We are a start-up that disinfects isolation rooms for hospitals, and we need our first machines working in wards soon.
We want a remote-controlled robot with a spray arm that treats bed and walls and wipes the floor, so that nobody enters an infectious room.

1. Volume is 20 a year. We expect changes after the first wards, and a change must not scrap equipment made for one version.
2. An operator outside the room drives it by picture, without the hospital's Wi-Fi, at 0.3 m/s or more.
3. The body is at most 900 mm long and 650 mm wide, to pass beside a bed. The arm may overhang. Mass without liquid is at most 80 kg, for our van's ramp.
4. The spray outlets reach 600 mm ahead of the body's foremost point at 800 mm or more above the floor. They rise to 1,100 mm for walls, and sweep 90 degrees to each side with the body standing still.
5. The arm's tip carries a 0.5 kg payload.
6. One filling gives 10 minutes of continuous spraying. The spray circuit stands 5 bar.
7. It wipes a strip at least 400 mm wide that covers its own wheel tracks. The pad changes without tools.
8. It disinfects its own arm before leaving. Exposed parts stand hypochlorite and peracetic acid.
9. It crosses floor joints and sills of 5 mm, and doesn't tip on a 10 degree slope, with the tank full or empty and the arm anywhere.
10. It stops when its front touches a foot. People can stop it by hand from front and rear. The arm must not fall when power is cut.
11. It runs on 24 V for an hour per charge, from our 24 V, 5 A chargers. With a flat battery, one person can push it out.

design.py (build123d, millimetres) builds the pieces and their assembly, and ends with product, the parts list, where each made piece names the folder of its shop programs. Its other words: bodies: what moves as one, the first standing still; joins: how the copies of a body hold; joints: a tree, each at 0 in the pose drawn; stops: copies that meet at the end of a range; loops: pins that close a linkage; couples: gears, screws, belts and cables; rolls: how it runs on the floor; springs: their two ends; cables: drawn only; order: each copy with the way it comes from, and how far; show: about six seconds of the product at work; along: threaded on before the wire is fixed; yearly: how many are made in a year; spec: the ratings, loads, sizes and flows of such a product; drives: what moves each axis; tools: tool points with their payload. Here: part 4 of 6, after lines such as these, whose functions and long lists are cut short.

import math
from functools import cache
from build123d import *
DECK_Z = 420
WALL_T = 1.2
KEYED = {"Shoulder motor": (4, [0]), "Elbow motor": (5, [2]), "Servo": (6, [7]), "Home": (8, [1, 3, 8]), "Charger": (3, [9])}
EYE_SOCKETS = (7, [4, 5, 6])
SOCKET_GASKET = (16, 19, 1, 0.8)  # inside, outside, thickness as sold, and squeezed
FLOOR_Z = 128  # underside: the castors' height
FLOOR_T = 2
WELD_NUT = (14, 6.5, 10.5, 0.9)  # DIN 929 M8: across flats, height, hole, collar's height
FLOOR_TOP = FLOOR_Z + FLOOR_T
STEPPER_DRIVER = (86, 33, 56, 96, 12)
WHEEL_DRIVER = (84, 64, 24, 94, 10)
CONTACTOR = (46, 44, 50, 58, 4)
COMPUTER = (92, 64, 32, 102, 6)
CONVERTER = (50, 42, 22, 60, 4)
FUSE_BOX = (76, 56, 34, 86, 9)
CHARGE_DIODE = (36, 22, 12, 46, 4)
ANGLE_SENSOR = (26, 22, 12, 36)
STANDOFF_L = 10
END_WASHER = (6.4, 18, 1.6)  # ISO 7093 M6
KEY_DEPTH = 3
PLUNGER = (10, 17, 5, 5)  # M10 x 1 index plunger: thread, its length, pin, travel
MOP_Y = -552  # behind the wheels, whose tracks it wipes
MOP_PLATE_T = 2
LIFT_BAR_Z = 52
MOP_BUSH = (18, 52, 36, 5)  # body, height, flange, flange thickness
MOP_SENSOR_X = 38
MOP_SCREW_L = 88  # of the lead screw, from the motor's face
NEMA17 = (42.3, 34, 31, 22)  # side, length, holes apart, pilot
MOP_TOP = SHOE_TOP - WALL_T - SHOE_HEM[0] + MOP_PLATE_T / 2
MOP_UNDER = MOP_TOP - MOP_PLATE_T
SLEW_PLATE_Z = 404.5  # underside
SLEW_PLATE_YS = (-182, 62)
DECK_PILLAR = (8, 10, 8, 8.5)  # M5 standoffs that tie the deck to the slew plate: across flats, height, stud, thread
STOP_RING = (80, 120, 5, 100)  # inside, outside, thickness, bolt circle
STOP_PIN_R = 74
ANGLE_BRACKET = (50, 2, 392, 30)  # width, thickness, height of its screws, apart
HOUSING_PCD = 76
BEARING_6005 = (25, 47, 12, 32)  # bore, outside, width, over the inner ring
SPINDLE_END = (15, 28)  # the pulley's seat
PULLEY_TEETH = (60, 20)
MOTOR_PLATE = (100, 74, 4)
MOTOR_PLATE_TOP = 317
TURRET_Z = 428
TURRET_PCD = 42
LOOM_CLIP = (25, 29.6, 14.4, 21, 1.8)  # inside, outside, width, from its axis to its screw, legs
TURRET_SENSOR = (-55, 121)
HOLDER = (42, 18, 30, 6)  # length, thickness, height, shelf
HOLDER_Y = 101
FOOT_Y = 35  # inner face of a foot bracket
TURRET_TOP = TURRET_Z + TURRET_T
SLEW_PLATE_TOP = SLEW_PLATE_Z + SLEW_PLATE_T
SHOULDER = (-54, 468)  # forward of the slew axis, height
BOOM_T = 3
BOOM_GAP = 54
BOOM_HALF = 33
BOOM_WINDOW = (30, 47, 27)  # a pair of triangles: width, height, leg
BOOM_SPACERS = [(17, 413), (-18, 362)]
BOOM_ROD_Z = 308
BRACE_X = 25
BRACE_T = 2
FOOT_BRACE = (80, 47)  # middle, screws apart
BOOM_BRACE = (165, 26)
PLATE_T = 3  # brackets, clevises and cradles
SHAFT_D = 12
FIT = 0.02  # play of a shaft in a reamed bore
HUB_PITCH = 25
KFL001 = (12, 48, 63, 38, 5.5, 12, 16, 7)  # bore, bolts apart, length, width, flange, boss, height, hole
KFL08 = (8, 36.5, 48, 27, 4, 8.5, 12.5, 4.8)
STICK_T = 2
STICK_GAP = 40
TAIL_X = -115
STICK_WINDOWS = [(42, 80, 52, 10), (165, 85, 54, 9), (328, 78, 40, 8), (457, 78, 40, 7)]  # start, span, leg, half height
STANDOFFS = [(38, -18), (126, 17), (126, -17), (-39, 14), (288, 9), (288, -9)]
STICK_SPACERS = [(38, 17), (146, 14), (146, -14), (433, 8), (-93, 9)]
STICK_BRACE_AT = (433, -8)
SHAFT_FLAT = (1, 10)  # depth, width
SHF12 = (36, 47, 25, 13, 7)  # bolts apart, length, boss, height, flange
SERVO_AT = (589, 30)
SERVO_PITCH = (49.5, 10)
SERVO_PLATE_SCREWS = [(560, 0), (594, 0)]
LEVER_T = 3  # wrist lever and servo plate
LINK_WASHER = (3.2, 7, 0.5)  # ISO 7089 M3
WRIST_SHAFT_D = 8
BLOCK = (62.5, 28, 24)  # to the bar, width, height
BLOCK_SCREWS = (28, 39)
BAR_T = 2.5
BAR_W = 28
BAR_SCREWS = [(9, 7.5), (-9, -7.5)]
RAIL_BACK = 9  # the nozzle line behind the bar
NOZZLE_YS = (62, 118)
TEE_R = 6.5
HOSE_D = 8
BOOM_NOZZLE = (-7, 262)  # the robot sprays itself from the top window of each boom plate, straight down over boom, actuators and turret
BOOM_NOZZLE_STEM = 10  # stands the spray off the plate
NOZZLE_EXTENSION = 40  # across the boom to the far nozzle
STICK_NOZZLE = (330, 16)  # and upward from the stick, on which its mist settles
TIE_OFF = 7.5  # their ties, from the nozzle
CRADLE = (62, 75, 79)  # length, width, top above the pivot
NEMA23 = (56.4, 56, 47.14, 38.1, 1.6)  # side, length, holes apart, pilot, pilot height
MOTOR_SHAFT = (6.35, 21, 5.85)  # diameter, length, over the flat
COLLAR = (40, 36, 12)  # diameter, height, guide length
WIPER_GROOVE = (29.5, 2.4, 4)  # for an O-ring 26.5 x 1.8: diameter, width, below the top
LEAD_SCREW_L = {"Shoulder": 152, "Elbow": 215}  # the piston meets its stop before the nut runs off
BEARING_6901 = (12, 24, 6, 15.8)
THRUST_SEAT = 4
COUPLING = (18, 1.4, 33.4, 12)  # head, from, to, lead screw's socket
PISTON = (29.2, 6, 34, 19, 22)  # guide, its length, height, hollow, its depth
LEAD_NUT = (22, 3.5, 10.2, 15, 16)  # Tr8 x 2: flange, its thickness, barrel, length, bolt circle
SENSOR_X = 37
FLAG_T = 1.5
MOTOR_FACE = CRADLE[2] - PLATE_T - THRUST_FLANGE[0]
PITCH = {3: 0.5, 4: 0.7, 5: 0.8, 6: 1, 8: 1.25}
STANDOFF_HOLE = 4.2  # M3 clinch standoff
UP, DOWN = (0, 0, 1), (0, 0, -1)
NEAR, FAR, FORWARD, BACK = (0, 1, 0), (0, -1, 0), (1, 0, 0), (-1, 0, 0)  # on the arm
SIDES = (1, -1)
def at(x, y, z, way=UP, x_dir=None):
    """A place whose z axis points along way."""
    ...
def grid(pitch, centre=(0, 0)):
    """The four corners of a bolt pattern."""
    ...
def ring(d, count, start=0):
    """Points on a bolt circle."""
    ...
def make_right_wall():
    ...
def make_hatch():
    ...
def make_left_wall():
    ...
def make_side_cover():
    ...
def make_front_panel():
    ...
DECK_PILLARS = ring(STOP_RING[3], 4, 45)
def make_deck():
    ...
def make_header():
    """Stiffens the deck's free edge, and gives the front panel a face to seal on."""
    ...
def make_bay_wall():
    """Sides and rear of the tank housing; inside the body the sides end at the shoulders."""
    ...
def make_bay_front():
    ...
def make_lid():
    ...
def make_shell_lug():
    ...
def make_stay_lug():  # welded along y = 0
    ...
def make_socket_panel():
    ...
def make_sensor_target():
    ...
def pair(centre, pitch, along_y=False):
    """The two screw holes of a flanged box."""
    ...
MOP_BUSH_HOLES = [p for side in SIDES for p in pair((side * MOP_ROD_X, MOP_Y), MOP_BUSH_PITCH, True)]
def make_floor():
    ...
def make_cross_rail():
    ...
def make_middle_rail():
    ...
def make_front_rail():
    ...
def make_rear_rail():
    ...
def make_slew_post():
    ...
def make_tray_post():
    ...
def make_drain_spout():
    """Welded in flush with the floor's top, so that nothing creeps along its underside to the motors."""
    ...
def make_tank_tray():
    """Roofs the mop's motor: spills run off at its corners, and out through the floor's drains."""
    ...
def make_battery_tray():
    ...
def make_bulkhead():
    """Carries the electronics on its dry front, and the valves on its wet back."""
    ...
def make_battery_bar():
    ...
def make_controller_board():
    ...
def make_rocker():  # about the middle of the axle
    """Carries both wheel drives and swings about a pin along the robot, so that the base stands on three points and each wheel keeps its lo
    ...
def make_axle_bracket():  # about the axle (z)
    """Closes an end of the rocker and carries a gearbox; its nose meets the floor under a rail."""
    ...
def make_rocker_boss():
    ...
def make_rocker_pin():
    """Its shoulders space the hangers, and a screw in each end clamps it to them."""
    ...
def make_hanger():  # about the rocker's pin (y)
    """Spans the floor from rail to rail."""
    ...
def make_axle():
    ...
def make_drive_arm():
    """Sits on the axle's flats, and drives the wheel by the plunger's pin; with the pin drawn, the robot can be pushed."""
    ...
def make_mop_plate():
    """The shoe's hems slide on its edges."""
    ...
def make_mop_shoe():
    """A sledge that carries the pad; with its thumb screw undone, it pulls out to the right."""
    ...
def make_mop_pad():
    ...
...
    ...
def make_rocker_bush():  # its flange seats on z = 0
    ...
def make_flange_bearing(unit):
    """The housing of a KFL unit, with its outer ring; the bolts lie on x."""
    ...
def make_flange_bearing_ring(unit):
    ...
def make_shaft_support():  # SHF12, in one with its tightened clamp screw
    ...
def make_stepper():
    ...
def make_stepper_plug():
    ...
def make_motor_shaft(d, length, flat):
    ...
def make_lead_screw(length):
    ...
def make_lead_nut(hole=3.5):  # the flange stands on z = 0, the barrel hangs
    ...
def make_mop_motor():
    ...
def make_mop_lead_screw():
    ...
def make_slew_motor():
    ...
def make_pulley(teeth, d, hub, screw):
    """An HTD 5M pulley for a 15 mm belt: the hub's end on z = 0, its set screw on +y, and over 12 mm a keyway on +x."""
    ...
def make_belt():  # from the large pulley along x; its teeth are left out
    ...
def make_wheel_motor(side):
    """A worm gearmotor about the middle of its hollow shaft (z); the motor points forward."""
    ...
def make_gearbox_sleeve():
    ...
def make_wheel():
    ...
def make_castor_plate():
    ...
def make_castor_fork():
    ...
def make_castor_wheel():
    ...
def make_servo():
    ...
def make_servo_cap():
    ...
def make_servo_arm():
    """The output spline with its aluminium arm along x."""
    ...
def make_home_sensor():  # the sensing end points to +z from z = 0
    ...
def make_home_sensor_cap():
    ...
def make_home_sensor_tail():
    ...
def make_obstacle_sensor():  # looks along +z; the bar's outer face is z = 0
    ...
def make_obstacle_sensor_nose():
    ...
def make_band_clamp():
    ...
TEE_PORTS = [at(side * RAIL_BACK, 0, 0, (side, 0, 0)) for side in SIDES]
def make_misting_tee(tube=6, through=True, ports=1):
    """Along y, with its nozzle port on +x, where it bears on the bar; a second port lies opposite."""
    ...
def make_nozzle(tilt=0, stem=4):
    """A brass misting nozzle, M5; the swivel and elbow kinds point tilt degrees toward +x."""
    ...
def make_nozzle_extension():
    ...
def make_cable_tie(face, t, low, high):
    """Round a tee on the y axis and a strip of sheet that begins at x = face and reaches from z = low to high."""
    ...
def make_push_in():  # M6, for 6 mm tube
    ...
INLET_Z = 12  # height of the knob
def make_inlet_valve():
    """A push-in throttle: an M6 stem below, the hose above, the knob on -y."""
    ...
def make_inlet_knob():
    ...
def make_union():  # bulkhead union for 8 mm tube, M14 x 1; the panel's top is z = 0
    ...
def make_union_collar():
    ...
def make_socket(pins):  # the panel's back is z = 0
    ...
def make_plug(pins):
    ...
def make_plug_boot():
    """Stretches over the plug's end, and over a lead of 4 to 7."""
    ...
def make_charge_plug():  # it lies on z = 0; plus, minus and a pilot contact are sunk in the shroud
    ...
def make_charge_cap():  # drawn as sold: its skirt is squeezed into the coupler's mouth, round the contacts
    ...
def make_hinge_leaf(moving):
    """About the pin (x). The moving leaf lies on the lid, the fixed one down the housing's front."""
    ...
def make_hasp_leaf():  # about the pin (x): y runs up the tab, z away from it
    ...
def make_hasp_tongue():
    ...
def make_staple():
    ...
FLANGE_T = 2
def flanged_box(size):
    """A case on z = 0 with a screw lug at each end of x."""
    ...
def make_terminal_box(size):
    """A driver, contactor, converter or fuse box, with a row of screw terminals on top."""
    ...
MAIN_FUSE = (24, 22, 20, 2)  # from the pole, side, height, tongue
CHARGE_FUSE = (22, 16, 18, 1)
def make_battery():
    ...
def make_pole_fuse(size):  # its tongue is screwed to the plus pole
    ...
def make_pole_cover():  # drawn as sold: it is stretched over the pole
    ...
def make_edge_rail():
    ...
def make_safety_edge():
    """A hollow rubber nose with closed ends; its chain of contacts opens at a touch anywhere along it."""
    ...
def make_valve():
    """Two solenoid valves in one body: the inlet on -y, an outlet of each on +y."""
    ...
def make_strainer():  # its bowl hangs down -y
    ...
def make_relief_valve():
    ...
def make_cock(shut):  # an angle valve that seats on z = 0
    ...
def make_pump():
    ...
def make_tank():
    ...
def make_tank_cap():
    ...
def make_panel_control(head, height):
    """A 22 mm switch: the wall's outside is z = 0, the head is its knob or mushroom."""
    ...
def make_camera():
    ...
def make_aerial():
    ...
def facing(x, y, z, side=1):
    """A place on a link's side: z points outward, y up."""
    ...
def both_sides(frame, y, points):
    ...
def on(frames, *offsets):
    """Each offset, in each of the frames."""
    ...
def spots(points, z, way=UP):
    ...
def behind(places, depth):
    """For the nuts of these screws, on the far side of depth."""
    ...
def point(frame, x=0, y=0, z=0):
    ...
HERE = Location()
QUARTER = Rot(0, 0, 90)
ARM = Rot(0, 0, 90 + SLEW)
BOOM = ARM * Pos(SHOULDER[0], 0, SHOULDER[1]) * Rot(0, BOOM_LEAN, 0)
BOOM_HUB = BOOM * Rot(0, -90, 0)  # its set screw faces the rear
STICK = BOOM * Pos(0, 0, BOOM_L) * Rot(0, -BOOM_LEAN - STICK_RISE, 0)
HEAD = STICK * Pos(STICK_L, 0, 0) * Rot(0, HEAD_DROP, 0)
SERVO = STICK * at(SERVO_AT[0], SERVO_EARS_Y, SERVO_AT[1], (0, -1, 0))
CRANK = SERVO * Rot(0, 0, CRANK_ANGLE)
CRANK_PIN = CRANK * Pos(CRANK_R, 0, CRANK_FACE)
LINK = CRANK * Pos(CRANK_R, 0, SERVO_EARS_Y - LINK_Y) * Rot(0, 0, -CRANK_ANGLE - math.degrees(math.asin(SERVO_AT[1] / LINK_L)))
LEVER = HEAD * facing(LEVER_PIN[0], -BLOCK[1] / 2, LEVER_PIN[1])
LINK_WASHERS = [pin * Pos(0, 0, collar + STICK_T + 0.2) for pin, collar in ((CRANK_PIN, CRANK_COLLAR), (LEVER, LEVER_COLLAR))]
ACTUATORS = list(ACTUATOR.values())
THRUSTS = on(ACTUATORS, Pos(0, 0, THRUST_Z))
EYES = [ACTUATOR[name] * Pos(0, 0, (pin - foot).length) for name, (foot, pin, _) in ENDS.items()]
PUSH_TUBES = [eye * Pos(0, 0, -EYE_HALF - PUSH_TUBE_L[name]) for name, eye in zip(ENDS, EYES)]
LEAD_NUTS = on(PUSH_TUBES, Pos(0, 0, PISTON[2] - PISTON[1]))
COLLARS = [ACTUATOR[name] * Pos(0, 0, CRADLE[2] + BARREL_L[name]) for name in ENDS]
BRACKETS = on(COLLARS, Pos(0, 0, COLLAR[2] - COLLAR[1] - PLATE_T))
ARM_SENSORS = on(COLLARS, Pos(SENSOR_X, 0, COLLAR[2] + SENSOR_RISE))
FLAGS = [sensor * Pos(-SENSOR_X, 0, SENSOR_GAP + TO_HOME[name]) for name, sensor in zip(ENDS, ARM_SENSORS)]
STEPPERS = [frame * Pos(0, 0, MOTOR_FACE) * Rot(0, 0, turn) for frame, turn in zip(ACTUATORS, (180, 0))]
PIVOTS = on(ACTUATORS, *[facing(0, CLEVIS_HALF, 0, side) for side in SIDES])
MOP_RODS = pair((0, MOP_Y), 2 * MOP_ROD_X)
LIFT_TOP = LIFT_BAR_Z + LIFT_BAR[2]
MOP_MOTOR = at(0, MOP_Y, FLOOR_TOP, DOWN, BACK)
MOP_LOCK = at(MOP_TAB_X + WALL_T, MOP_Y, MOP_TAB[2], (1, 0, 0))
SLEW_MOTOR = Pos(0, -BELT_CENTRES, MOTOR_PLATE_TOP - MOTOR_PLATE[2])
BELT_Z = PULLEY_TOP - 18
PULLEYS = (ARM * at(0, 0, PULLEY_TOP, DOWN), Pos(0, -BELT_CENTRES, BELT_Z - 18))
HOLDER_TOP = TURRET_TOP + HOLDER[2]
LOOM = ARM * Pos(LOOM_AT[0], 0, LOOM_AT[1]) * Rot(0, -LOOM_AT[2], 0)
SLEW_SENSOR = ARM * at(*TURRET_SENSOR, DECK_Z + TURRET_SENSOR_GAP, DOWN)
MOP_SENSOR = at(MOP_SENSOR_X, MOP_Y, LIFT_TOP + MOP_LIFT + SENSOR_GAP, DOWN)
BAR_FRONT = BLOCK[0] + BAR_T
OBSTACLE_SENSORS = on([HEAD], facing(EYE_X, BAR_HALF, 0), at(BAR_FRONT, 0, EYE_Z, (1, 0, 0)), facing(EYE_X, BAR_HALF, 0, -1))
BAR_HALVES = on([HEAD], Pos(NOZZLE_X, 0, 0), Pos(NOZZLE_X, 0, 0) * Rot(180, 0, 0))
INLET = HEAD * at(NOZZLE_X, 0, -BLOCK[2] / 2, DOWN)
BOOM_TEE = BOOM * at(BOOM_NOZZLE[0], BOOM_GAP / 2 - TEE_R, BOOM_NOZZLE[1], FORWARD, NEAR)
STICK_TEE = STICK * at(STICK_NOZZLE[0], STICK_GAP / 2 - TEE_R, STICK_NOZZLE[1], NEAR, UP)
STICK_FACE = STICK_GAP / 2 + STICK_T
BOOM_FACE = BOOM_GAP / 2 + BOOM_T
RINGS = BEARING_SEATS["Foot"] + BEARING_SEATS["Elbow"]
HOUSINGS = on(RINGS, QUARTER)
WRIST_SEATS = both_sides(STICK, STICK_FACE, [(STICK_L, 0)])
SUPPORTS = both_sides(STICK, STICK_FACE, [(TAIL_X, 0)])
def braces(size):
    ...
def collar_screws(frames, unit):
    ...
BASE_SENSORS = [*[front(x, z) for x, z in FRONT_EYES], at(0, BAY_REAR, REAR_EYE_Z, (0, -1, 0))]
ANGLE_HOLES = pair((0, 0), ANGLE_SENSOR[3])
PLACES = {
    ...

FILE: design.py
    # mop
    "Mop pad": [Pos(0, MOP_Y, 0)], "Mop shoe": [Pos(0, MOP_Y, 0)], "Mop plate": [Pos(0, MOP_Y, 0)],

    "Shoe screw": [MOP_LOCK], "Shoe nut": behind([MOP_LOCK], WALL_T + MOP_PLATE_T),
    "Mop rod": spots(MOP_RODS, MOP_TOP), "Mop sleeve": spots(MOP_RODS, MOP_TOP), "Mop spring": spots(MOP_RODS, MOP_TOP),
    "Mop screw": spots(MOP_RODS, MOP_UNDER, DOWN), "Mop circlip": spots(MOP_RODS, MOP_TOP + MOP_CLIP_Z),
    "Mop bush": spots(MOP_RODS, FLOOR_Z), "Mop bush screw": spots(MOP_BUSH_HOLES, FLOOR_Z - MOP_BUSH[3], DOWN),
    "Lift bar": [Pos(0, MOP_Y, LIFT_BAR_Z)], "Lift nut": [Pos(0, MOP_Y, LIFT_TOP)],
    "Lift nut screw": on([Pos(0, MOP_Y, 0)], *spots(ring(LEAD_NUT[4], 4), LIFT_BAR_Z, DOWN)),
    "Mop motor": [MOP_MOTOR], "Mop lead screw": [MOP_MOTOR],
    "Mop motor screw": on([MOP_MOTOR], *spots(grid((NEMA17[2], NEMA17[2])), FLOOR_T)),
    # slew
    "Slew plate": [Pos(0, 0, SLEW_PLATE_Z)], "Slew housing": [Pos(0, 0, HOUSING_BOTTOM)],
    "Housing screw": spots(ring(HOUSING_PCD, 4, 45), SLEW_PLATE_TOP),
    "Slew outer ring": [Pos(0, 0, z) for z in (HOUSING_BOTTOM, SLEW_PLATE_TOP - BEARING_6005[2])],
    "Slew inner ring": [Pos(0, 0, z) for z in (HOUSING_BOTTOM, SLEW_PLATE_TOP - BEARING_6005[2])],
    "Spindle": [ARM * Pos(0, 0, TURRET_Z)], "Spindle circlip": [Pos(0, 0, HOUSING_BOTTOM - 1.2)],
    "Spindle key": [ARM * Pos(SPINDLE_END[0] / 2 - KEY_DEPTH, 0, SPINDLE_KEY_Z)],
    "V-ring": [Pos(0, 0, DECK_Z)],
    "Deck pillar": spots(DECK_PILLARS, SLEW_PLATE_TOP), "Stop ring": [Pos(0, 0, DECK_Z)], "Stop ring screw": spots(DECK_PILLARS, DECK_Z + STOP_RING[2]),
    "Magnet": [Pos(0, 0, MAGNET_Z)], "Angle sensor": [Pos(0, 0, ANGLE_SENSOR_Z)], "Angle bracket": [HERE], "Angle nut": spots(ANGLE_HOLES, ANGLE_SENSOR_Z - ANGLE_BRACKET[1], DOWN),
    "Angle screw": [*spots(ANGLE_HOLES, ANGLE_SENSOR_Z + FLANGE_T), *[at(x, SLEW_PLATE_YS[1] + ANGLE_BRACKET[1], z, (0, 1, 0)) for x, z in ANGLE_BRACKET_HOLES]],
    "Spindle pulley": PULLEYS[:1], "Spindle pulley screw": on(PULLEYS[:1], at(0, (SPINDLE_END[0] - FIT) / 2 + 10, 4, (0, 1, 0))),
    "Motor pulley": PULLEYS[1:], "Motor pulley screw": on(PULLEYS[1:], at(0, 4 + 6, 4, (0, 1, 0))),
    "Belt": [Pos(0, 0, BELT_Z) * Rot(0, 0, -90)],
    "Slew motor": [SLEW_MOTOR], "Slew motor shaft": [SLEW_MOTOR], "Motor plate": [SLEW_MOTOR],
    "Slew motor screw": on([SLEW_MOTOR], *spots(grid((NEMA23[2], NEMA23[2])), MOTOR_PLATE[2])),
    "Motor pillar": spots(PILLARS, (MOTOR_PLATE_TOP + SLEW_PLATE_Z) / 2),
    "Pillar screw": [*spots(PILLARS, MOTOR_PLATE_TOP - MOTOR_PLATE[2], DOWN), *spots(PILLARS, SLEW_PLATE_TOP)],
    # turret
    "Turret": [ARM * Pos(0, 0, TURRET_Z)],
    "Turret screw": on([ARM], *spots([(0, 0), *ring(TURRET_PCD, 4)], TURRET_TOP)),
    "Stop pin": [ARM * at(-STOP_PIN_R, 0, TURRET_Z, DOWN)],
    "Foot bracket": [ARM * Pos(SHOULDER[0], side * FOOT_Y, TURRET_TOP) * Rot(0, 0, 90 - side * 90) for side in SIDES],
    "Shoulder clevis": [ARM * Pos(0, 0, TURRET_TOP)],
    "Clip bracket": [ARM * Pos(0, -LOOM_CLIP[1] / 2, TURRET_TOP)], "Loom clip": [LOOM], "Clip screw": [LOOM * at(0, LOOM_CLIP[4] - LOOM_CLIP[1] / 2, -LOOM_CLIP[3], NEAR)],
    "Sensor holder": [ARM * Pos(TURRET_SENSOR[0], HOLDER_Y, TURRET_TOP)],
    "Holder screw": on([ARM], *spots(HOLDER_SCREWS, HOLDER_TOP - 12)),
    # home sensors: mop, slew, shoulder, elbow
    **{name: [MOP_SENSOR, SLEW_SENSOR, *ARM_SENSORS] for name in ("Home sensor", "Home sensor cap", "Home sensor tail")},
    "Home sensor nut": [at(MOP_SENSOR_X, MOP_Y, FLOOR_TOP), at(MOP_SENSOR_X, MOP_Y, FLOOR_Z, DOWN), ARM * at(*TURRET_SENSOR, HOLDER_TOP), ARM * at(*TURRET_SENSOR, HOLDER_TOP - HOLDER[3], DOWN),
                        *on(BRACKETS, at(SENSOR_X, 0, 0, DOWN), at(SENSOR_X, 0, PLATE_T))],
    # flange bearings: two at the foot, two at the elbow
    "Flange bearing": HOUSINGS, "Bearing ring": RINGS, "Ring screw": collar_screws(RINGS, KFL001),
    "Bearing screw": on(HOUSINGS, *spots(pair((0, 0), KFL001[1]), KFL001[4])), "Bearing nut": on(HOUSINGS, *spots(pair((0, 0), KFL001[1]), -PLATE_T, DOWN)),
    # boom
    "Boom plate": [BOOM * Pos(0, side * (BOOM_GAP + BOOM_T) / 2, 0) for side in SIDES],
    "Foot brace": braces(FOOT_BRACE), "Boom brace": braces(BOOM_BRACE),
    "Brace nut": [nut for size in (FOOT_BRACE, BOOM_BRACE) for frame in braces(size) for nut in behind(both_sides(frame, BOOM_GAP / 2, pair((BRACE_X - BOOM_HALF, 0), size[1], True)), BRACE_T)],
    "Brace screw": both_sides(BOOM, BOOM_FACE, [(x, z) for x, z in brace_screws(FOOT_BRACE) if x > 0] + brace_screws(BOOM_BRACE)),
    "Clevis screw": both_sides(BOOM, BOOM_FACE, [(x, z) for x, z in brace_screws(FOOT_BRACE) if x < 0]),
    "Elbow clevis": [BOOM],
    "Shoulder hub": [BOOM_HUB * facing(0, 0, 0)], "Shoulder shaft": [BOOM_HUB * facing(0, 0, 0)],
    "Shoulder hub screw": both_sides(BOOM_HUB, BOOM_FACE, pair((0, 0), HUB_PITCH)),
    "Hub set screw": on([BOOM_HUB, STICK], Pos(0, 0, SHAFT_D / 2 - SHAFT_FLAT[0] + 10)),
    "Boom pin": [BOOM * facing(0, 0, BOOM_ROD_Z)], "Boom pin screw": both_sides(BOOM, BOOM_FACE, [(0, BOOM_ROD_Z)]),
    "Boom spacer": [BOOM * facing(x, 0, z) for x, z in BOOM_SPACERS], "Boom spacer screw": both_sides(BOOM, BOOM_FACE, BOOM_SPACERS),
    "Boom tee": [BOOM_TEE], "Boom tie": [BOOM_TEE * Pos(0, TIE_OFF, 0)],
    "Nozzle extension": [BOOM_TEE * TEE_PORTS[1]], "Boom nozzle": on([BOOM_TEE], TEE_PORTS[0], TEE_PORTS[1] * Pos(0, 0, NOZZLE_EXTENSION)),
    # stick
    "Stick plate": [STICK * Pos(0, side * (STICK_GAP + STICK_T) / 2, 0) for side in SIDES],
    "Elbow hub": [STICK * facing(0, 0, 0)], "Elbow shaft": [STICK * facing(0, 0, 0)],
    "Elbow hub screw": both_sides(STICK, STICK_FACE, pair((0, 0), HUB_PITCH)),
    "Standoff": [STICK * facing(x, 0, z) for x, z in STANDOFFS], "Standoff screw": both_sides(STICK, STICK_FACE, STANDOFFS),
    "Stick spacer": [STICK * facing(x, 0, z) for x, z in STICK_SPACERS],
    "Stick spacer screw": both_sides(STICK, STICK_FACE, [*STICK_SPACERS, STICK_BRACE_AT]) + [STICK * facing(x, STICK_FACE, z, -1) for x, z in SERVO_PLATE_SCREWS],
    "Stick brace": [STICK * Pos(STICK_BRACE_AT[0], 0, STICK_BRACE_AT[1]) * QUARTER], "Wrist brace": [STICK * Pos(WRIST_BRACE_X, -LEVER_T / 2, 0) * QUARTER],
    "Shaft support": SUPPORTS, "Support screw": on(SUPPORTS, *spots(pair((0, 0), SHF12[0]), SHF12[4])),
    "Support nut": on(SUPPORTS, *spots(pair((0, 0), SHF12[0]), -STICK_T, DOWN)),
    "Tail pin": [STICK * facing(TAIL_X, 0, 0)],
    "Wrist bearing": WRIST_SEATS, "Wrist ring": WRIST_SEATS, "Wrist ring screw": collar_screws(WRIST_SEATS, KFL08),
    "Wrist bearing screw": on(WRIST_SEATS, *spots(pair((0, 0), KFL08[1]), KFL08[4])), "Wrist nut": on(WRIST_SEATS, *spots(pair((0, 0), KFL08[1]), -STICK_T, DOWN)),
    "Stick tee": [STICK_TEE], "Stick nozzle": [STICK_TEE * TEE_PORTS[0]], "Stick tie": [STICK_TEE * Pos(0, TIE_OFF, 0) * Rot(0, -90, 0)],
    "Servo plate": [STICK * Pos(0, (STICK_GAP - LEVER_T) / 2, 0)],
    "Servo plate screw": [STICK * facing(x, STICK_FACE, z) for x, z in SERVO_PLATE_SCREWS],
    "Servo": [SERVO], "Servo cap": [SERVO], "Servo arm": [CRANK],
    "Servo screw": on([SERVO], *spots(grid(SERVO_PITCH, (SERVO_MIDDLE[0] - SERVO_AT[0], 0)), 2.5)),
    "Crank bush": [CRANK_PIN], "Link washer": LINK_WASHERS, "Crank screw": on(LINK_WASHERS[:1], Pos(0, 0, LINK_WASHER[2])),
    "Wrist link": [LINK],
    # head
    "Head block": [HEAD], "Spray bar": [HEAD], "Wrist shaft": [HEAD * facing(0, 0, 0)],
    "Head set screw": [HEAD * Pos(0, 0, WRIST_SHAFT_D / 2 - SHAFT_FLAT[0] + 8)],
    "Wrist lever": [HEAD * Pos(0, -(BLOCK[1] + LEVER_T) / 2, 0)],
    "Lever screw": [HEAD * facing(x, BLOCK[1] / 2 + LEVER_T, 0, -1) for x in BLOCK_SCREWS],
    "Lever bush": [LEVER], "Link screw": on(LINK_WASHERS[1:], Pos(0, 0, LINK_WASHER[2])),
    "Bar screw": [HEAD * at(BAR_FRONT, y, z, (1, 0, 0)) for y, z in BAR_SCREWS],
    "Obstacle sensor": OBSTACLE_SENSORS + BASE_SENSORS, "Obstacle sensor nose": OBSTACLE_SENSORS + BASE_SENSORS,
    "Obstacle sensor nut": on(OBSTACLE_SENSORS, at(0, 0, -BAR_T, DOWN), HERE) + on(BASE_SENSORS, at(0, 0, -WALL_T, DOWN), HERE),
    "Push-in fitting": on(BAR_HALVES, facing(0, BLOCK[1] / 2, 0)),
    "Bar tube": on(BAR_HALVES, facing(0, BLOCK[1] / 2 + 3, 0), facing(0, NOZZLE_YS[0] + 11, 0)),
    "Misting tee": on(BAR_HALVES, Pos(0, NOZZLE_YS[0], 0)), "End tee": on(BAR_HALVES, Pos(0, NOZZLE_YS[1], 0)),
    "Nozzle": on(BAR_HALVES, at(RAIL_BACK + BAR_T, NOZZLE_YS[0], 0, (1, 0, 0))),
    "Swivel nozzle": on(BAR_HALVES, at(RAIL_BACK + BAR_T, NOZZLE_YS[1], 0, (1, 0, 0))),
    "Cable tie": on(BAR_HALVES, *[Pos(0, y - 12, 0) for y in NOZZLE_YS]),
    "Inlet valve": [INLET], "Inlet knob": [INLET],
    # actuators: shoulder, then elbow
    "Cradle half": on(ACTUATORS, HERE, Rot(0, 0, 180)),
    "Pivot bush": PIVOTS, "Pivot screw": on(PIVOTS, Pos(0, 0, PIVOT_NECK + 1)), "Pivot nut": behind(PIVOTS, PLATE_T),
    "Shoulder barrel": on(ACTUATORS[:1], Pos(0, 0, CRADLE[2])), "Elbow barrel": on(ACTUATORS[1:], Pos(0, 0, CRADLE[2])),
    "Sensor bracket": BRACKETS, "Collar": COLLARS,
    "Wiper": on(COLLARS, Pos(0, 0, COLLAR[2] - WIPER_GROOVE[2] - WIPER_GROOVE[1] / 2)),
    "Stepper": STEPPERS, "Stepper plug": STEPPERS, "Stepper shaft": on(ACTUATORS, Pos(0, 0, MOTOR_FACE)),
    "Stepper screw": on(ACTUATORS, *spots(grid((NEMA23[2], NEMA23[2])), CRADLE[2])),
    "Thrust housing": THRUSTS, "Coupling": THRUSTS,
    "Thrust outer ring": on(THRUSTS, Pos(0, 0, THRUST_SEAT)), "Thrust inner ring": on(THRUSTS, Pos(0, 0, THRUST_SEAT)),
    "Bore circlip": on(THRUSTS, Pos(0, 0, THRUST_SEAT + BEARING_6901[2])), "Coupling circlip": on(THRUSTS, Pos(0, 0, THRUST_SEAT - 1)),
    "Spring pin": on(THRUSTS, at(0, 8, COUPLING_PIN_Z, (0, 1, 0))),
    "Shoulder lead screw": on(THRUSTS[:1], Pos(0, 0, COUPLING[2] - COUPLING[3])), "Elbow lead screw": on(THRUSTS[1:], Pos(0, 0, COUPLING[2] - COUPLING[3])),
    "Shoulder lead nut": LEAD_NUTS[:1], "Elbow lead nut": LEAD_NUTS[1:],
    "Lead nut screw": on(LEAD_NUTS, *spots(ring(LEAD_NUT[4], 4), LEAD_NUT[1])),
    "Piston": on(PUSH_TUBES, Pos(0, 0, -PISTON[1])),
    "Shoulder push tube": PUSH_TUBES[:1], "Elbow push tube": PUSH_TUBES[1:], "Stop sleeve": PUSH_TUBES[1:],
    "Rod eye": EYES, "Flag": FLAGS, "Band clamp": on(FLAGS, Pos(0, 0, 2 * FLAG_T + 0.5)),
}

CAP, BUTTON, SET, HEX, SUNK = "ISO4762", "ISO7380", "ISO4026", "ISO4017", "ISO10642"
BRIGHT, BLACK = "stainless steel", "blackened steel"
SCREWS = {  # kind, thread, length, finish; all on the arm and the drives go in with thread locker, and those on the arm and the connector panel are A4, as are the arm's loose nuts and washers
    "Cover screw": (BUTTON, 3, 5, BRIGHT), "Front screw": (BUTTON, 4, 6, BRIGHT), "Edge screw": (BUTTON, 4, 8, BRIGHT), "Socket panel screw": (BUTTON, 4, 8, BRIGHT),
    "Lug screw": (CAP, 5, 8, BRIGHT), "Hinge screw": (BUTTON, 3, 4, BRIGHT), "Lid screw": (BUTTON, 3, 4, BRIGHT), "Staple screw": (BUTTON, 3, 6, BRIGHT),
    "Pole screw": (BUTTON, 5, 8, BRIGHT), "Bulkhead screw": (CAP, 4, 6, BRIGHT), "Floor screw": (CAP, 4, 6, BRIGHT), "Box screw": (CAP, 4, 6, BRIGHT), "Board screw": (BUTTON, 3, 6, BRIGHT),
    "Bracket screw": (HEX, 6, 10, BRIGHT), "Gearbox screw": (CAP, 6, 14, BRIGHT), "Rocker screw": (CAP, 6, 16, BRIGHT), "Axle screw": (CAP, 6, 16, BRIGHT), "Castor screw": (CAP, 8, 12, BRIGHT),
    "Mop screw": (BUTTON, 5, 10, BRIGHT), "Mop bush screw": (CAP, 4, 10, BRIGHT), "Lift nut screw": (BUTTON, 3, 8, BRIGHT), "Mop motor screw": (CAP, 3, 6, BRIGHT),
    "Housing screw": (CAP, 6, 12, BLACK), "Spindle pulley screw": (SET, 6, 10, BLACK), "Motor pulley screw": (SET, 4, 6, BLACK), "Slew motor screw": (CAP, 5, 12, BLACK),
    "Pillar screw": (CAP, 6, 16, BLACK), "Turret screw": (CAP, 6, 14, BRIGHT), "Holder screw": (CAP, 4, 22, BRIGHT),
    "Stop pin": (CAP, 6, 8, BRIGHT), "Stop ring screw": (SUNK, 5, 12, BRIGHT), "Angle screw": (CAP, 4, 6, BRIGHT), "Clip screw": (BUTTON, 5, 8, BRIGHT),
    "Ring screw": (SET, 3, 3, BRIGHT), "Bearing screw": (CAP, 6, 12, BRIGHT), "Brace screw": (BUTTON, 4, 8, BRIGHT), "Clevis screw": (CAP, 4, 8, BRIGHT),
    "Shoulder hub screw": (BUTTON, 4, 10, BRIGHT), "Elbow hub screw": (BUTTON, 4, 10, BRIGHT), "Hub set screw": (SET, 5, 10, BRIGHT),
    "Boom pin screw": (BUTTON, 5, 10, BRIGHT), "Boom spacer screw": (BUTTON, 3, 8, BRIGHT),
    "Standoff screw": (BUTTON, 4, 8, BRIGHT), "Stick spacer screw": (BUTTON, 3, 8, BRIGHT), "Support screw": (CAP, 5, 14, BRIGHT),
    "Wrist ring screw": (SET, 3, 3, BRIGHT), "Wrist bearing screw": (CAP, 4, 8, BRIGHT), "Servo plate screw": (BUTTON, 3, 12, BRIGHT), "Servo screw": (BUTTON, 3, 6, BRIGHT),
    "Crank screw": (BUTTON, 3, 8, BRIGHT), "Link screw": (BUTTON, 3, 16, BRIGHT), "Head set screw": (SET, 4, 8, BRIGHT), "Lever screw": (BUTTON, 3, 8, BRIGHT), "Bar screw": (BUTTON, 4, 12, BRIGHT),
    "Pivot screw": (CAP, 5, 16, BRIGHT), "Stepper screw": (CAP, 5, 14, BRIGHT), "Lead nut screw": (CAP, 3, 10, BRIGHT),
}


def copies(name, piece):
    return [place * piece for place in PLACES[name]]


def screws(name):
    kind, d, length, _ = SCREWS[name]
    return copies(name, {CAP: make_cap_screw, BUTTON: make_button_screw, SET: make_set_screw, HEX: make_hex_bolt, SUNK: make_countersunk_screw}[kind](d, length))


if __name__ == "__main__":
    assembly = Compound(children=[
        *copies("Right wall", make_right_wall()),  # Right wall
        *copies("Left wall", make_left_wall()),  # Left wall
        *copies("Front panel", make_front_panel()),  # Front panel
        *copies("Deck", make_deck()),  # Deck
        *copies("Bay wall", make_bay_wall()),  # Bay wall
        *copies("Bay front", make_bay_front()),  # Bay front
        *copies("Lid", make_lid()),  # Lid
        *copies("Side cover", make_side_cover()),  # Side cover
        *copies("Header", make_header()),  # Header
        *copies("Hatch", make_hatch()),  # Hatch
        *copies("Hatch nut", make_clinch_nut(4)),  # Hatch nut
        *copies("Hatch screw", make_thumb_screw()),  # Hatch screw
        *copies("Shell lug", make_shell_lug()),  # Shell lug
        *copies("Socket panel", make_socket_panel()),  # Socket panel
        *copies("Sensor target", make_sensor_target()),  # Sensor target
        *copies("Cover nut", make_clinch_nut(3)),  # Cover nut
        *screws("Cover screw"),  # Cover screw
        *copies("Front nut", make_clinch_nut(4)),  # Front nut
        *screws("Front screw"),  # Front screw
        *copies("Deck nut", make_clinch_nut(4)),  # Deck nut
        *screws("Socket panel screw"),  # Socket panel screw
        *copies("Lug nut", make_clinch_nut(5)),  # Lug nut
        *screws("Lug screw"),  # Lug screw
        *copies("Socket", make_socket(EYE_SOCKETS[0])),  # Socket
        *copies("Plug", make_plug(EYE_SOCKETS[0])),  # Plug
        *copies("Shoulder motor socket", make_socket(KEYED["Shoulder motor"][0])),  # Shoulder motor socket
        *copies("Shoulder motor plug", make_plug(KEYED["Shoulder motor"][0])),  # Shoulder motor plug
        *copies("Elbow motor socket", make_socket(KEYED["Elbow motor"][0])),  # Elbow motor socket
        *copies("Elbow motor plug", make_plug(KEYED["Elbow motor"][0])),  # Elbow motor plug
        *copies("Servo socket", make_socket(KEYED["Servo"][0])),  # Servo socket
        *copies("Servo plug", make_plug(KEYED["Servo"][0])),  # Servo plug
        *copies("Home socket", make_socket(KEYED["Home"][0])),  # Home socket
        *copies("Home plug", make_plug(KEYED["Home"][0])),  # Home plug
        *copies("Charger socket", make_socket(KEYED["Charger"][0])),  # Charger socket
        *copies("Charger plug", make_plug(KEYED["Charger"][0])),  # Charger plug
        *copies("Plug boot", make_plug_boot()),  # Plug boot
        *copies("Socket nut", make_nut(16, 19, 2.4)),  # Socket nut
        *copies("Socket gasket", make_ring(*SOCKET_GASKET[:3])),  # Socket gasket
        *copies("Union", make_union()),  # Union
        *copies("Union collar", make_union_collar()),  # Union collar
        *copies("Union nut", make_nut(14, 17, 4)),  # Union nut
        *copies("Charge plug", make_charge_plug()),  # Charge plug
        *copies("Charge cap", make_charge_cap()),  # Charge cap
        *copies("Edge rail", make_edge_rail()),  # Edge rail
        *copies("Safety edge", make_safety_edge()),  # Safety edge
        *screws("Edge screw"),  # Edge screw
        *copies("Fixed hinge leaf", make_hinge_leaf(False)),  # Fixed hinge leaf
        *copies("Lid hinge leaf", make_hinge_leaf(True)),  # Lid hinge leaf
        *screws("Hinge screw"),  # Hinge screw
        *copies("Hinge nut", make_clinch_nut(3)),  # Hinge nut
        *screws("Lid screw"),  # Lid screw
        *copies("Lid nut", make_clinch_nut(3)),  # Lid nut
        *copies("Stay lug", make_stay_lug()),  # Stay lug
        *copies("Hasp leaf", make_hasp_leaf()),  # Hasp leaf
        *copies("Hasp tongue", make_hasp_tongue()),  # Hasp tongue
        *copies("Staple", make_staple()),  # Staple
        *screws("Staple screw"),  # Staple screw
        *copies("Staple nut", make_nut(3)),  # Staple nut
        *copies("Stop button", make_panel_control(40, 36)),  # Stop button
        *copies("Main switch", make_panel_control(26, 28)),  # Main switch
        *copies("Switch nut", make_nut(22, 27, 6)),  # Switch nut
        *copies("Camera", make_camera()),  # Camera
        *copies("Camera nut", make_nut(20, 24, 5)),  # Camera nut
        *copies("Aerial", make_aerial()),  # Aerial
        *copies("Aerial nut", make_nut(12, 17, 4)),  # Aerial nut
        *copies("Floor", make_floor()),  # Floor
        *copies("Drain spout", make_drain_spout()),  # Drain spout
        *copies("Cross rail", make_cross_rail()),  # Cross rail
        *copies("Middle rail", make_middle_rail()),  # Middle rail
        *copies("Front rail", make_front_rail()),  # Front rail
        *copies("Rear rail", make_rear_rail()),  # Rear rail
        *copies("Slew post", make_slew_post()),  # Slew post
        *copies("Tray post", make_tray_post()),  # Tray post
        *copies("Tank tray", make_tank_tray()),  # Tank tray
        *copies("Tank", make_tank()),  # Tank
        *copies("Tank cap", make_tank_cap()),  # Tank cap
        *copies("Bulkhead", make_bulkhead()),  # Bulkhead
        *screws("Bulkhead screw"),  # Bulkhead screw
        *copies("Bulkhead nut", make_clinch_nut(4)),  # Bulkhead nut
        *copies("Grommet", make_grommet()),  # Grommet
        *copies("Battery tray", make_battery_tray()),  # Battery tray
        *copies("Battery", make_battery()),  # Battery
        *copies("Main fuse", make_pole_fuse(MAIN_FUSE)),  # Main fuse
        *copies("Charge fuse", make_pole_fuse(CHARGE_FUSE)),  # Charge fuse
        *screws("Pole screw"),  # Pole screw
        *copies("Pole cover", make_pole_cover()),  # Pole cover
        *copies("Battery bar", make_battery_bar()),  # Battery bar
        *copies("Battery rod", make_rod(5, 190)),  # Battery rod
        *copies("Battery nut", make_nut(5)),  # Battery nut
        *copies("Stepper driver", make_terminal_box(STEPPER_DRIVER)),  # Stepper driver
        *copies("Wheel driver", make_terminal_box(WHEEL_DRIVER)),  # Wheel driver
        *copies("Contactor", make_terminal_box(CONTACTOR)),  # Contactor
        *copies("Pump", make_pump()),  # Pump
        *screws("Floor screw"),  # Floor screw
        *copies("Floor nut", make_clinch_nut(4)),  # Floor nut
        *copies("Computer", make_terminal_box(COMPUTER)),  # Computer
        *copies("Logic converter", make_terminal_box(CONVERTER)),  # Logic converter
        *copies("Servo converter", make_terminal_box(CONVERTER)),  # Servo converter
        *copies("Fuse box", make_terminal_box(FUSE_BOX)),  # Fuse box
        *copies("Charge diode", make_terminal_box(CHARGE_DIODE)),  # Charge diode
        *copies("Valve", make_valve()),  # Valve
        *copies("Strainer", make_strainer()),  # Strainer
        *copies("Suction cock", make_cock(shut=False)),  # Suction cock
        *copies("Relief valve", make_relief_valve()),  # Relief valve
        *copies("Drain cock", make_cock(shut=True)),  # Drain cock
        *copies("Drain nut", make_nut(14, 17, 4)),  # Drain nut
        *screws("Box screw"),  # Box screw
        *copies("Board standoff", make_ring(3, STANDOFF_HOLE, STANDOFF_L)),  # Board standoff
        *copies("Controller board", make_controller_board()),  # Controller board
        *screws("Board screw"),  # Board screw
        *copies("Axle bracket", make_axle_bracket()),  # Axle bracket
        *copies("Rocker", make_rocker()),  # Rocker
        *copies("Rocker boss", make_rocker_boss()),  # Rocker boss
        *copies("Rocker bush", make_rocker_bush()),  # Rocker bush
        *copies("Rocker pin", make_rocker_pin()),  # Rocker pin
        *copies("Hanger", make_hanger()),  # Hanger
        *copies("Rocker washer", make_ring(*END_WASHER)),  # Rocker washer
        *screws("Rocker screw"),  # Rocker screw
        *screws("Bracket screw"),  # Bracket screw
        *copies("Bracket nut", make_clinch_nut(6)),  # Bracket nut
        *copies("Right wheel motor", make_wheel_motor(1)),  # Right wheel motor
        *copies("Left wheel motor", make_wheel_motor(-1)),  # Left wheel motor
        *screws("Gearbox screw"),  # Gearbox screw
        *copies("Gearbox sleeve", make_gearbox_sleeve()),  # Gearbox sleeve
        *copies("Axle", make_axle()),  # Axle
        *copies("Wheel", make_wheel()),  # Wheel
        *copies("Axle key", make_key()),  # Axle key
        *copies("Axle washer", make_ring(*END_WASHER)),  # Axle washer
        *screws("Axle screw"),  # Axle screw
        *copies("Drive arm", make_drive_arm()),  # Drive arm
        *copies("Plunger body", make_plunger_body()),  # Plunger body
        *copies("Plunger pin", make_plunger_pin()),  # Plunger pin
        *copies("Castor plate", make_castor_plate()),  # Castor plate
        *copies("Castor fork", make_castor_fork()),  # Castor fork
        *copies("Castor wheel", make_castor_wheel()),  # Castor wheel
        *screws("Castor screw"),  # Castor screw
        *copies("Castor nut", make_weld_nut()),  # Castor nut
        *copies("Mop pad", make_mop_pad()),  # Mop pad
        *copies("Mop plate", make_mop_plate()),  # Mop plate
        *copies("Mop shoe", make_mop_shoe()),  # Mop shoe
        *copies("Shoe nut", make_clinch_nut(4)),  # Shoe nut
        *copies("Shoe screw", make_thumb_screw()),  # Shoe screw
        *copies("Mop rod", make_mop_rod()),  # Mop rod
        *copies("Mop sleeve", make_mop_sleeve()),  # Mop sleeve
        *copies("Mop spring", make_mop_spring()),  # Mop spring
        *screws("Mop screw"),  # Mop screw
        *copies("Mop circlip", make_circlip(9.6, 13.2, 1)),  # Mop circlip
        *copies("Mop bush", make_mop_bush()),  # Mop bush
        *screws("Mop bush screw"),  # Mop bush screw
        *copies("Lift bar", make_lift_bar()),  # Lift bar
        *copies("Lift nut", make_lead_nut(hole=3)),  # Lift nut
        *screws("Lift nut screw"),  # Lift nut screw
        *copies("Mop motor", make_mop_motor()),  # Mop motor
        *copies("Mop lead screw", make_mop_lead_screw()),  # Mop lead screw
        *screws("Mop motor screw"),  # Mop motor screw
        *copies("Slew plate", make_slew_plate()),  # Slew plate
        *copies("Slew housing", make_slew_housing()),  # Slew housing
        *screws("Housing screw"),  # Housing screw
        *copies("Slew outer ring", make_outer_ring(BEARING_6005)),  # Slew outer ring
        *copies("Slew inner ring", make_inner_ring(BEARING_6005)),  # Slew inner ring
        *copies("Spindle", make_spindle()),  # Spindle
        *copies("Spindle circlip", make_circlip(23.9, 29.9, 1.2)),  # Spindle circlip
        *copies("Spindle key", make_key()),  # Spindle key
        *copies("V-ring", make_v_ring()),  # V-ring
        *copies("Deck pillar", make_deck_pillar()),  # Deck pillar

        *copies("Stop ring", make_stop_ring()),  # Stop ring
        *screws("Stop ring screw"),  # Stop ring screw
        *copies("Magnet", make_magnet()),  # Magnet
        *copies("Angle sensor", flanged_box(ANGLE_SENSOR)),  # Angle sensor
        *copies("Angle bracket", make_angle_bracket()),  # Angle bracket
        *copies("Angle nut", make_clinch_nut(4)),  # Angle nut
        *screws("Angle screw"),  # Angle screw
        *copies("Spindle pulley", make_pulley(PULLEY_TEETH[0], SPINDLE_END[0], 38, 6)),  # Spindle pulley
        *screws("Spindle pulley screw"),  # Spindle pulley screw
        *copies("Motor pulley", make_pulley(PULLEY_TEETH[1], 10, 22, 4)),  # Motor pulley
        *screws("Motor pulley screw"),  # Motor pulley screw
        *copies("Belt", make_belt()),  # Belt
        *copies("Slew motor", make_slew_motor()),  # Slew motor
        *copies("Slew motor shaft", make_motor_shaft(10, 30, 9)),  # Slew motor shaft
        *copies("Motor plate", make_motor_plate()),  # Motor plate
        *screws("Slew motor screw"),  # Slew motor screw
        *copies("Motor pillar", make_motor_pillar()),  # Motor pillar
        *screws("Pillar screw"),  # Pillar screw
        *copies("Turret", make_turret()),  # Turret
        *screws("Turret screw"),  # Turret screw
        *screws("Stop pin"),  # Stop pin
        *copies("Foot bracket", make_foot_bracket()),  # Foot bracket
        *copies("Shoulder clevis", make_shoulder_clevis()),  # Shoulder clevis
        *copies("Clip bracket", make_clip_bracket()),  # Clip bracket
        *copies("Loom clip", make_loom_clip()),  # Loom clip
        *screws("Clip screw"),  # Clip screw
        *copies("Sensor holder", make_sensor_holder()),  # Sensor holder
        *screws("Holder screw"),  # Holder screw
        *copies("Home sensor", make_home_sensor()),  # Home sensor
        *copies("Home sensor cap", make_home_sensor_cap()),  # Home sensor cap
        *copies("Home sensor tail", make_home_sensor_tail()),  # Home sensor tail
        *copies("Home sensor nut", make_nut(12, 17, 4)),  # Home sensor nut
        *copies("Flange bearing", make_flange_bearing(KFL001)),  # Flange bearing
        *copies("Bearing ring", make_flange_bearing_ring(KFL001)),  # Bearing ring
        *screws("Ring screw"),  # Ring screw
        *screws("Bearing screw"),  # Bearing screw
        *copies("Bearing nut", make_clinch_nut(6)),  # Bearing nut
        *copies("Boom plate", make_boom_plate()),  # Boom plate
        *copies("Foot brace", make_foot_brace()),  # Foot brace
        *copies("Boom brace", make_boom_brace()),  # Boom brace
        *copies("Brace nut", make_clinch_nut(4)),  # Brace nut
        *screws("Brace screw"),  # Brace screw
        *screws("Clevis screw"),  # Clevis screw
        *copies("Elbow clevis", make_elbow_clevis()),  # Elbow clevis
        *copies("Shoulder hub", make_shoulder_hub()),  # Shoulder hub
        *copies("Shoulder shaft", make_shoulder_shaft()),  # Shoulder shaft
        *screws("Shoulder hub screw"),  # Shoulder hub screw
        *screws("Hub set screw"),  # Hub set screw
        *copies("Boom pin", make_boom_pin()),  # Boom pin
        *screws("Boom pin screw"),  # Boom pin screw
        *copies("Boom spacer", make_boom_spacer()),  # Boom spacer
        *screws("Boom spacer screw"),  # Boom spacer screw
        *copies("Boom tee", make_misting_tee(HOSE_D, ports=2)),  # Boom tee
        *copies("Nozzle extension", make_nozzle_extension()),  # Nozzle extension
        *copies("Boom nozzle", make_nozzle(tilt=-90, stem=BOOM_NOZZLE_STEM)),  # Boom nozzle
        *copies("Boom tie", make_cable_tie(TEE_R, BOOM_T, -BOOM_HALF - BOOM_NOZZLE[0], -BOOM_WINDOW[0] / 2 - BOOM_NOZZLE[0])),  # Boom tie
        *copies("Stick plate", make_stick_plate()),  # Stick plate
        *copies("Elbow hub", make_elbow_hub()),  # Elbow hub
        *copies("Elbow shaft", make_elbow_shaft()),  # Elbow shaft
        *screws("Elbow hub screw"),  # Elbow hub screw
        *copies("Standoff", make_standoff()),  # Standoff
        *screws("Standoff screw"),  # Standoff screw
        *copies("Stick spacer", make_stick_spacer()),  # Stick spacer
        *copies("Stick brace", make_stick_brace()),  # Stick brace
        *copies("Wrist brace", make_wrist_brace()),  # Wrist brace
        *screws("Stick spacer screw"),  # Stick spacer screw
        *copies("Shaft support", make_shaft_support()),  # Shaft support
        *screws("Support screw"),  # Support screw
        *copies("Support nut", make_nut(5)),  # Support nut
        *copies("Tail pin", make_tail_pin()),  # Tail pin
        *copies("Wrist bearing", make_flange_bearing(KFL08)),  # Wrist bearing
        *copies("Wrist ring", make_flange_bearing_ring(KFL08)),  # Wrist ring
        *screws("Wrist ring screw"),  # Wrist ring screw
        *screws("Wrist bearing screw"),  # Wrist bearing screw
        *copies("Wrist nut", make_clinch_nut(4)),  # Wrist nut
        *copies("Stick tee", make_misting_tee(HOSE_D, through=False)),  # Stick tee
        *copies("Stick nozzle", make_nozzle()),  # Stick nozzle
        *copies("Stick tie", make_cable_tie(TEE_R, STICK_T, STICK_NOZZLE[1] - 20.5, STICK_NOZZLE[1] - STICK_WINDOWS[2][3])),  # Stick tie
        *copies("Servo plate", make_servo_plate()),  # Servo plate
        *screws("Servo plate screw"),  # Servo plate screw
        *copies("Servo", make_servo()),  # Servo
        *copies("Servo cap", make_servo_cap()),  # Servo cap
        *copies("Servo arm", make_servo_arm()),  # Servo arm
        *screws("Servo screw"),  # Servo screw
        *copies("Crank bush", make_crank_bush()),  # Crank bush
        *copies("Link washer", make_ring(*LINK_WASHER)),  # Link washer
        *screws("Crank screw"),  # Crank screw
        *copies("Wrist link", make_wrist_link()),  # Wrist link
        *copies("Head block", make_head_block()),  # Head block
        *copies("Spray bar", make_spray_bar()),  # Spray bar
        *copies("Wrist shaft", make_wrist_shaft()),  # Wrist shaft
        *screws("Head set screw"),  # Head set screw
        *copies("Wrist lever", make_wrist_lever()),  # Wrist lever
        *screws("Lever screw"),  # Lever screw
        *copies("Lever bush", make_lever_bush()),  # Lever bush
        *screws("Link screw"),  # Link screw
        *screws("Bar screw"),  # Bar screw
        *copies("Obstacle sensor", make_obstacle_sensor()),  # Obstacle sensor
        *copies("Obstacle sensor nose", make_obstacle_sensor_nose()),  # Obstacle sensor nose
        *copies("Obstacle sensor nut", make_nut(18, 24, 6)),  # Obstacle sensor nut
        *copies("Push-in fitting", make_push_in()),  # Push-in fitting
        *copies("Bar tube", make_ring(4, 6, 38)),  # Bar tube
        *copies("Misting tee", make_misting_tee()),  # Misting tee
        *copies("End tee", make_misting_tee(through=False)),  # End tee
        *copies("Nozzle", make_nozzle()),  # Nozzle
        *copies("Swivel nozzle", make_nozzle(tilt=30)),  # Swivel nozzle
        *copies("Cable tie", make_cable_tie(RAIL_BACK, BAR_T, -BAR_W / 2, BAR_W / 2)),  # Cable tie
        *copies("Inlet valve", make_inlet_valve()),  # Inlet valve
        *copies("Inlet knob", make_inlet_knob()),  # Inlet knob
        *copies("Cradle half", make_cradle_half()),  # Cradle half
        *copies("Pivot bush", make_pivot_bush()),  # Pivot bush
        *screws("Pivot screw"),  # Pivot screw
        *copies("Pivot nut", make_lock_nut(5)),  # Pivot nut
        *copies("Shoulder barrel", make_shoulder_barrel()),  # Shoulder barrel
        *copies("Elbow barrel", make_elbow_barrel()),  # Elbow barrel
        *copies("Sensor bracket", make_sensor_bracket()),  # Sensor bracket
        *copies("Collar", make_collar()),  # Collar
        *copies("Wiper", make_wiper()),  # Wiper
        *copies("Stepper", make_stepper()),  # Stepper
        *copies("Stepper plug", make_stepper_plug()),  # Stepper plug
        *copies("Stepper shaft", make_motor_shaft(*MOTOR_SHAFT)),  # Stepper shaft
        *screws("Stepper screw"),  # Stepper screw
        *copies("Thrust housing", make_thrust_housing()),  # Thrust housing
        *copies("Coupling", make_coupling()),  # Coupling
        *copies("Thrust outer ring", make_outer_ring(BEARING_6901)),  # Thrust outer ring
        *copies("Thrust inner ring", make_inner_ring(BEARING_6901)),  # Thrust inner ring
        *copies("Bore circlip", make_circlip(20, 25.2, 1.2)),  # Bore circlip
        *copies("Coupling circlip", make_circlip(11.5, 15.1, 1)),  # Coupling circlip
        *copies("Spring pin", make_rod(3, 16)),  # Spring pin
        *copies("Shoulder lead screw", make_lead_screw(LEAD_SCREW_L["Shoulder"])),  # Shoulder lead screw
        *copies("Elbow lead screw", make_lead_screw(LEAD_SCREW_L["Elbow"])),  # Elbow lead screw
        *copies("Shoulder lead nut", make_lead_nut()),  # Shoulder lead nut
        *copies("Elbow lead nut", make_lead_nut()),  # Elbow lead nut
        *screws("Lead nut screw"),  # Lead nut screw
        *copies("Piston", make_piston()),  # Piston
        *copies("Shoulder push tube", make_shoulder_push_tube()),  # Shoulder push tube
        *copies("Elbow push tube", make_elbow_push_tube()),  # Elbow push tube
        *copies("Stop sleeve", make_stop_sleeve()),  # Stop sleeve
        *copies("Rod eye", make_rod_eye()),  # Rod eye
        *copies("Flag", make_flag()),  # Flag
        *copies("Band clamp", make_band_clamp()),  # Band clamp
    ])


# ---------------------------------------------------------------- product
def every(*names):
    """All copies of these pieces."""
    return [f"{name}-{k + 1}" for name in names for k in range(len(PLACES[name]))]


def share(k, count, *names):
    """The copies that belong to the k-th of count like units."""
    return [copy for name in names for n, copy in enumerate(every(name)) if n * count // len(PLACES[name]) == k]


def xyz(vector):
    return [round(value, 4) for value in Vector(vector)]


def direction(frame, way):
    return xyz(point(frame, *way) - frame.position)


def place_of(copy):
    name, number = copy.rsplit("-", 1)
    return PLACES[name][int(number) - 1]


def thread(d, depth, place=HERE, male=False, pitch=None):
    """A thread that runs down the place's z axis."""
    return {"male": male, "d": d, "pitch": pitch or PITCH[d], "from": xyz(place.position), "to": xyz(point(place, z=-depth))}


def tapped_holes(d, depth, points, z=0):
    return [thread(d, depth, place) for place in spots(points, z)]


def made(material, finish, *names, **more):
    return {name: {"folder": name.lower().replace(" ", "_"), "material": material, "finish": finish, **more} for name in names}


def bought(name, material, finish, grams, *threads):
    return {"bought": name, "material": material, "finish": finish, "grams": grams, **({"threads": list(threads)} if threads else {})}


def thin_nut(d, height, material, finish, grams, pitch=1):
    return bought(f"thin lock nut M{d} x {pitch}", material, finish, grams, thread(d, height, Pos(0, 0, height), pitch=pitch))


SHEET, BAR, ALLOY, ACETAL = "stainless steel 304", "stainless steel 303", "aluminium 6061-T6", "acetal (POM)"
BRUSHED, WHITE, DARK, NICKEL = "brushed stainless steel", "white plastic", "black plastic", "nickel"
CONNECTOR = "sealed circular connector M16, IP67, {} pins, socket and plug"
UNION = "push-in bulkhead union for 8 mm tube"
HINGE = "stainless butt hinge 64 x 44"
HASP_SET = "stainless hasp 28 x 75"
TANK_SET = "tank 15 l with vented cap, dip tube, return, bottom outlet and plug-in float switch"
WORM_DRIVE = "worm geared motor size 030 with encoder, 24 V 60 W, 50:1, 60 rpm, 5 N m, hollow shaft 14, IP65"
RELEASE = "index plunger M10x1, pin 5, travel 5, with rest position"
CASTOR = "stainless swivel castor 100 x 32, plate 100 x 85, 80 kg"
MOP_DRIVE = f"lead screw stepper motor NEMA 17, 1.3 A, Tr8 x 2 cut to {MOP_SCREW_L}, 120 N"
SLEW_DRIVE = "stepper motor NEMA 23, 2.8 A, 1.2 N m, with planetary gearbox 5:1 and power-off brake 24 V, 0.4 N m"
STEPPER = "stepper motor NEMA 23 x 56, 2.8 A, 1.2 N m, flange tapped M5"
HOME_SENSOR = "inductive sensor M12, 4 mm, NPN, 6 to 36 V, IP67"
OBSTACLE_SENSOR = "infrared obstacle sensor E18, M18, 80 cm, 5 V, NPN normally closed"
BUMPER = "safety contact edge 36 x 60 x 470 on its rail, normally closed, 24 V, IP65"
COCK = "angle ball valve, push-in 8 mm, bulkhead thread M14 x 1"
SERVO_UNIT = "waterproof servo 20 kg cm, 6 V, with aluminium arm"
INLET_VALVE = "push-in throttle M6 for 8 mm tube"
LEAD_SCREW = {name: f"lead screw Tr8 x 2 x {length}, cross-drilled, with flanged nut" for name, length in LEAD_SCREW_L.items()}
LEAD_NUT_THREAD = thread(8, LEAD_NUT[3], Pos(0, 0, LEAD_NUT[1]), pitch=2)
TEE_PORT, FAR_PORT = (thread(5, RAIL_BACK - 2, mouth) for mouth in TEE_PORTS)
NOZZLE_STEM = thread(5, 7, male=True)
CLINCH_NUTS = {3: ("Cover", "Hinge", "Lid"), 4: ("Front", "Hatch", "Deck", "Bulkhead", "Floor", "Shoe", "Angle", "Brace", "Wrist"), 5: ("Lug",), 6: ("Bracket", "Bearing")}
SOCKET_NAMES, PLUG_NAMES = ([half.title(), *[f"{name} {half}" for name in KEYED]] for half in ("socket", "plug"))
KNOB_STEM = at(0, -14, INLET_Z, (0, -1, 0))

PIECES = {
    **made(SHEET, BRUSHED, "Right wall", "Left wall", "Front panel", "Deck", "Bay wall", "Bay front", "Lid", "Side cover", "Shell lug", "Stay lug", "Floor", "Cross rail", "Middle rail", "Front rail", "Rear rail",
           "Slew post", "Tray post", "Tank tray", "Battery tray", "Battery bar", "Axle bracket", "Mop plate", "Lift bar", "Slew plate", "Motor plate", "Turret", "Foot bracket", "Shoulder clevis", "Boom plate",
           "Foot brace", "Boom brace", "Elbow clevis", "Stick plate", "Servo plate", "Wrist link", "Wrist lever", "Spray bar", "Cradle half", "Sensor bracket", "Flag", "Header", "Hatch", "Drive arm", "Mop shoe", "Stop ring",
           "Drain spout", "Rocker", "Rocker boss", "Hanger", "Clip bracket", "Stick brace", "Wrist brace"),
    **made(BAR, BRIGHT, "Axle", "Mop rod", "Spindle", "Shoulder shaft", "Elbow shaft", "Wrist shaft", "Tail pin", "Boom pin", "Boom spacer", "Stick spacer", "Coupling", "Rocker pin"),
    **made("phosphor bronze", "bronze", "Pivot bush", "Crank bush", "Lever bush"),  # stainless would gall on stainless
    **made(SHEET, "polished stainless steel", "Shoulder barrel", "Elbow barrel", "Shoulder push tube", "Elbow push tube"),
    **made(ALLOY, "aluminium", "Slew housing", "Motor pillar", "Shoulder hub", "Elbow hub", "Thrust housing", "Stop sleeve"),
    **made("PVC", WHITE, "Head block"),  # rigid; it stands hypochlorite and peracetic acid
    **made("aluminium 5052-H32", "aluminium", "Bulkhead", "Angle bracket"),
    **made(ACETAL, WHITE, "Collar", "Piston", "Rod eye", "Mop bush", "Mop sleeve"),
    **made(ACETAL, DARK, "Socket panel"),
    **made("PETG", WHITE, "Sensor holder"),
    **made("mild steel S235", "zinc steel", "Sensor target"),
    **made("felt", "#8fb4d8 felt", "Mop pad"),
    **made(SHEET, BRIGHT, "Mop spring"),
    **made("FR4", "green", "Controller board"),
    **{name: {"bought": f"{kind} M{d}x{length}", "finish": finish} for name, (kind, d, length, finish) in SCREWS.items()},
    **{f"{name} nut": {"bought": f"CLINCH M{d}", "material": "stainless steel 420", "finish": BRIGHT} for d, names in CLINCH_NUTS.items() for name in names},
    "Pivot nut": {"bought": "ISO7040 M5", "finish": BRIGHT}, "Link washer": {"bought": "ISO7089 M3", "finish": BRIGHT}, "Staple nut": {"bought": "ISO4032 M3"}, "Support nut": {"bought": "ISO4032 M5", "finish": BRIGHT}, "Battery nut": {"bought": "ISO4032 M5"},
    "Battery rod": {"bought": "ROD M5x190"}, "Board standoff": {"bought": f"STANDOFF M3x{STANDOFF_L}"},
    "Slew outer ring": {"bought": "BEARING 6005"}, "Slew inner ring": {"bought": "BEARING 6005"},
    "Thrust outer ring": {"bought": "BEARING 6901"}, "Thrust inner ring": {"bought": "BEARING 6901"},
    "Wiper": {"bought": "ORING 26.5x1.8", "material": "rubber EPDM"},
    "Magnet": {"bought": "MAGNET 6x3"},
    "Castor nut": bought("hexagon weld nut DIN 929 M8", SHEET, BRIGHT, 5, thread(8, WELD_NUT[1] + WELD_NUT[3], Pos(0, 0, WELD_NUT[1]))),
    "Deck pillar": bought("hexagon standoff M5 x 10, with a stud at one end", "brass", "brass", 4.6, thread(5, DECK_PILLAR[2], male=True), thread(5, DECK_PILLAR[3], Pos(0, 0, DECK_PILLAR[1]))),
    **{name: bought("knurled thumb screw M4 x 8, with collar, head 16 x 9.5", BAR, BRIGHT, 8, thread(4, 8, male=True)) for name in ("Hatch screw", "Shoe screw")},
    **{name: bought("large washer ISO7093 M6, 18 x 1.6", SHEET, BRIGHT, 2.8) for name in ("Axle washer", "Rocker washer")},
    "Plunger body": bought(RELEASE, BAR, BRIGHT, 10, thread(*PLUNGER[:2], HERE, True, 1)), "Plunger pin": bought(RELEASE, "PA6", DARK, 10),
    "Standoff": bought("hexagon standoff M4 x 40, tapped at both ends", "brass", "brass", 11, thread(4, 10, at(0, 0, STICK_GAP / 2)), thread(4, 10, at(0, 0, -STICK_GAP / 2, DOWN))),
    "Axle key": bought("parallel key DIN6885 A 5 x 5 x 20", "steel C45", "steel", 4),
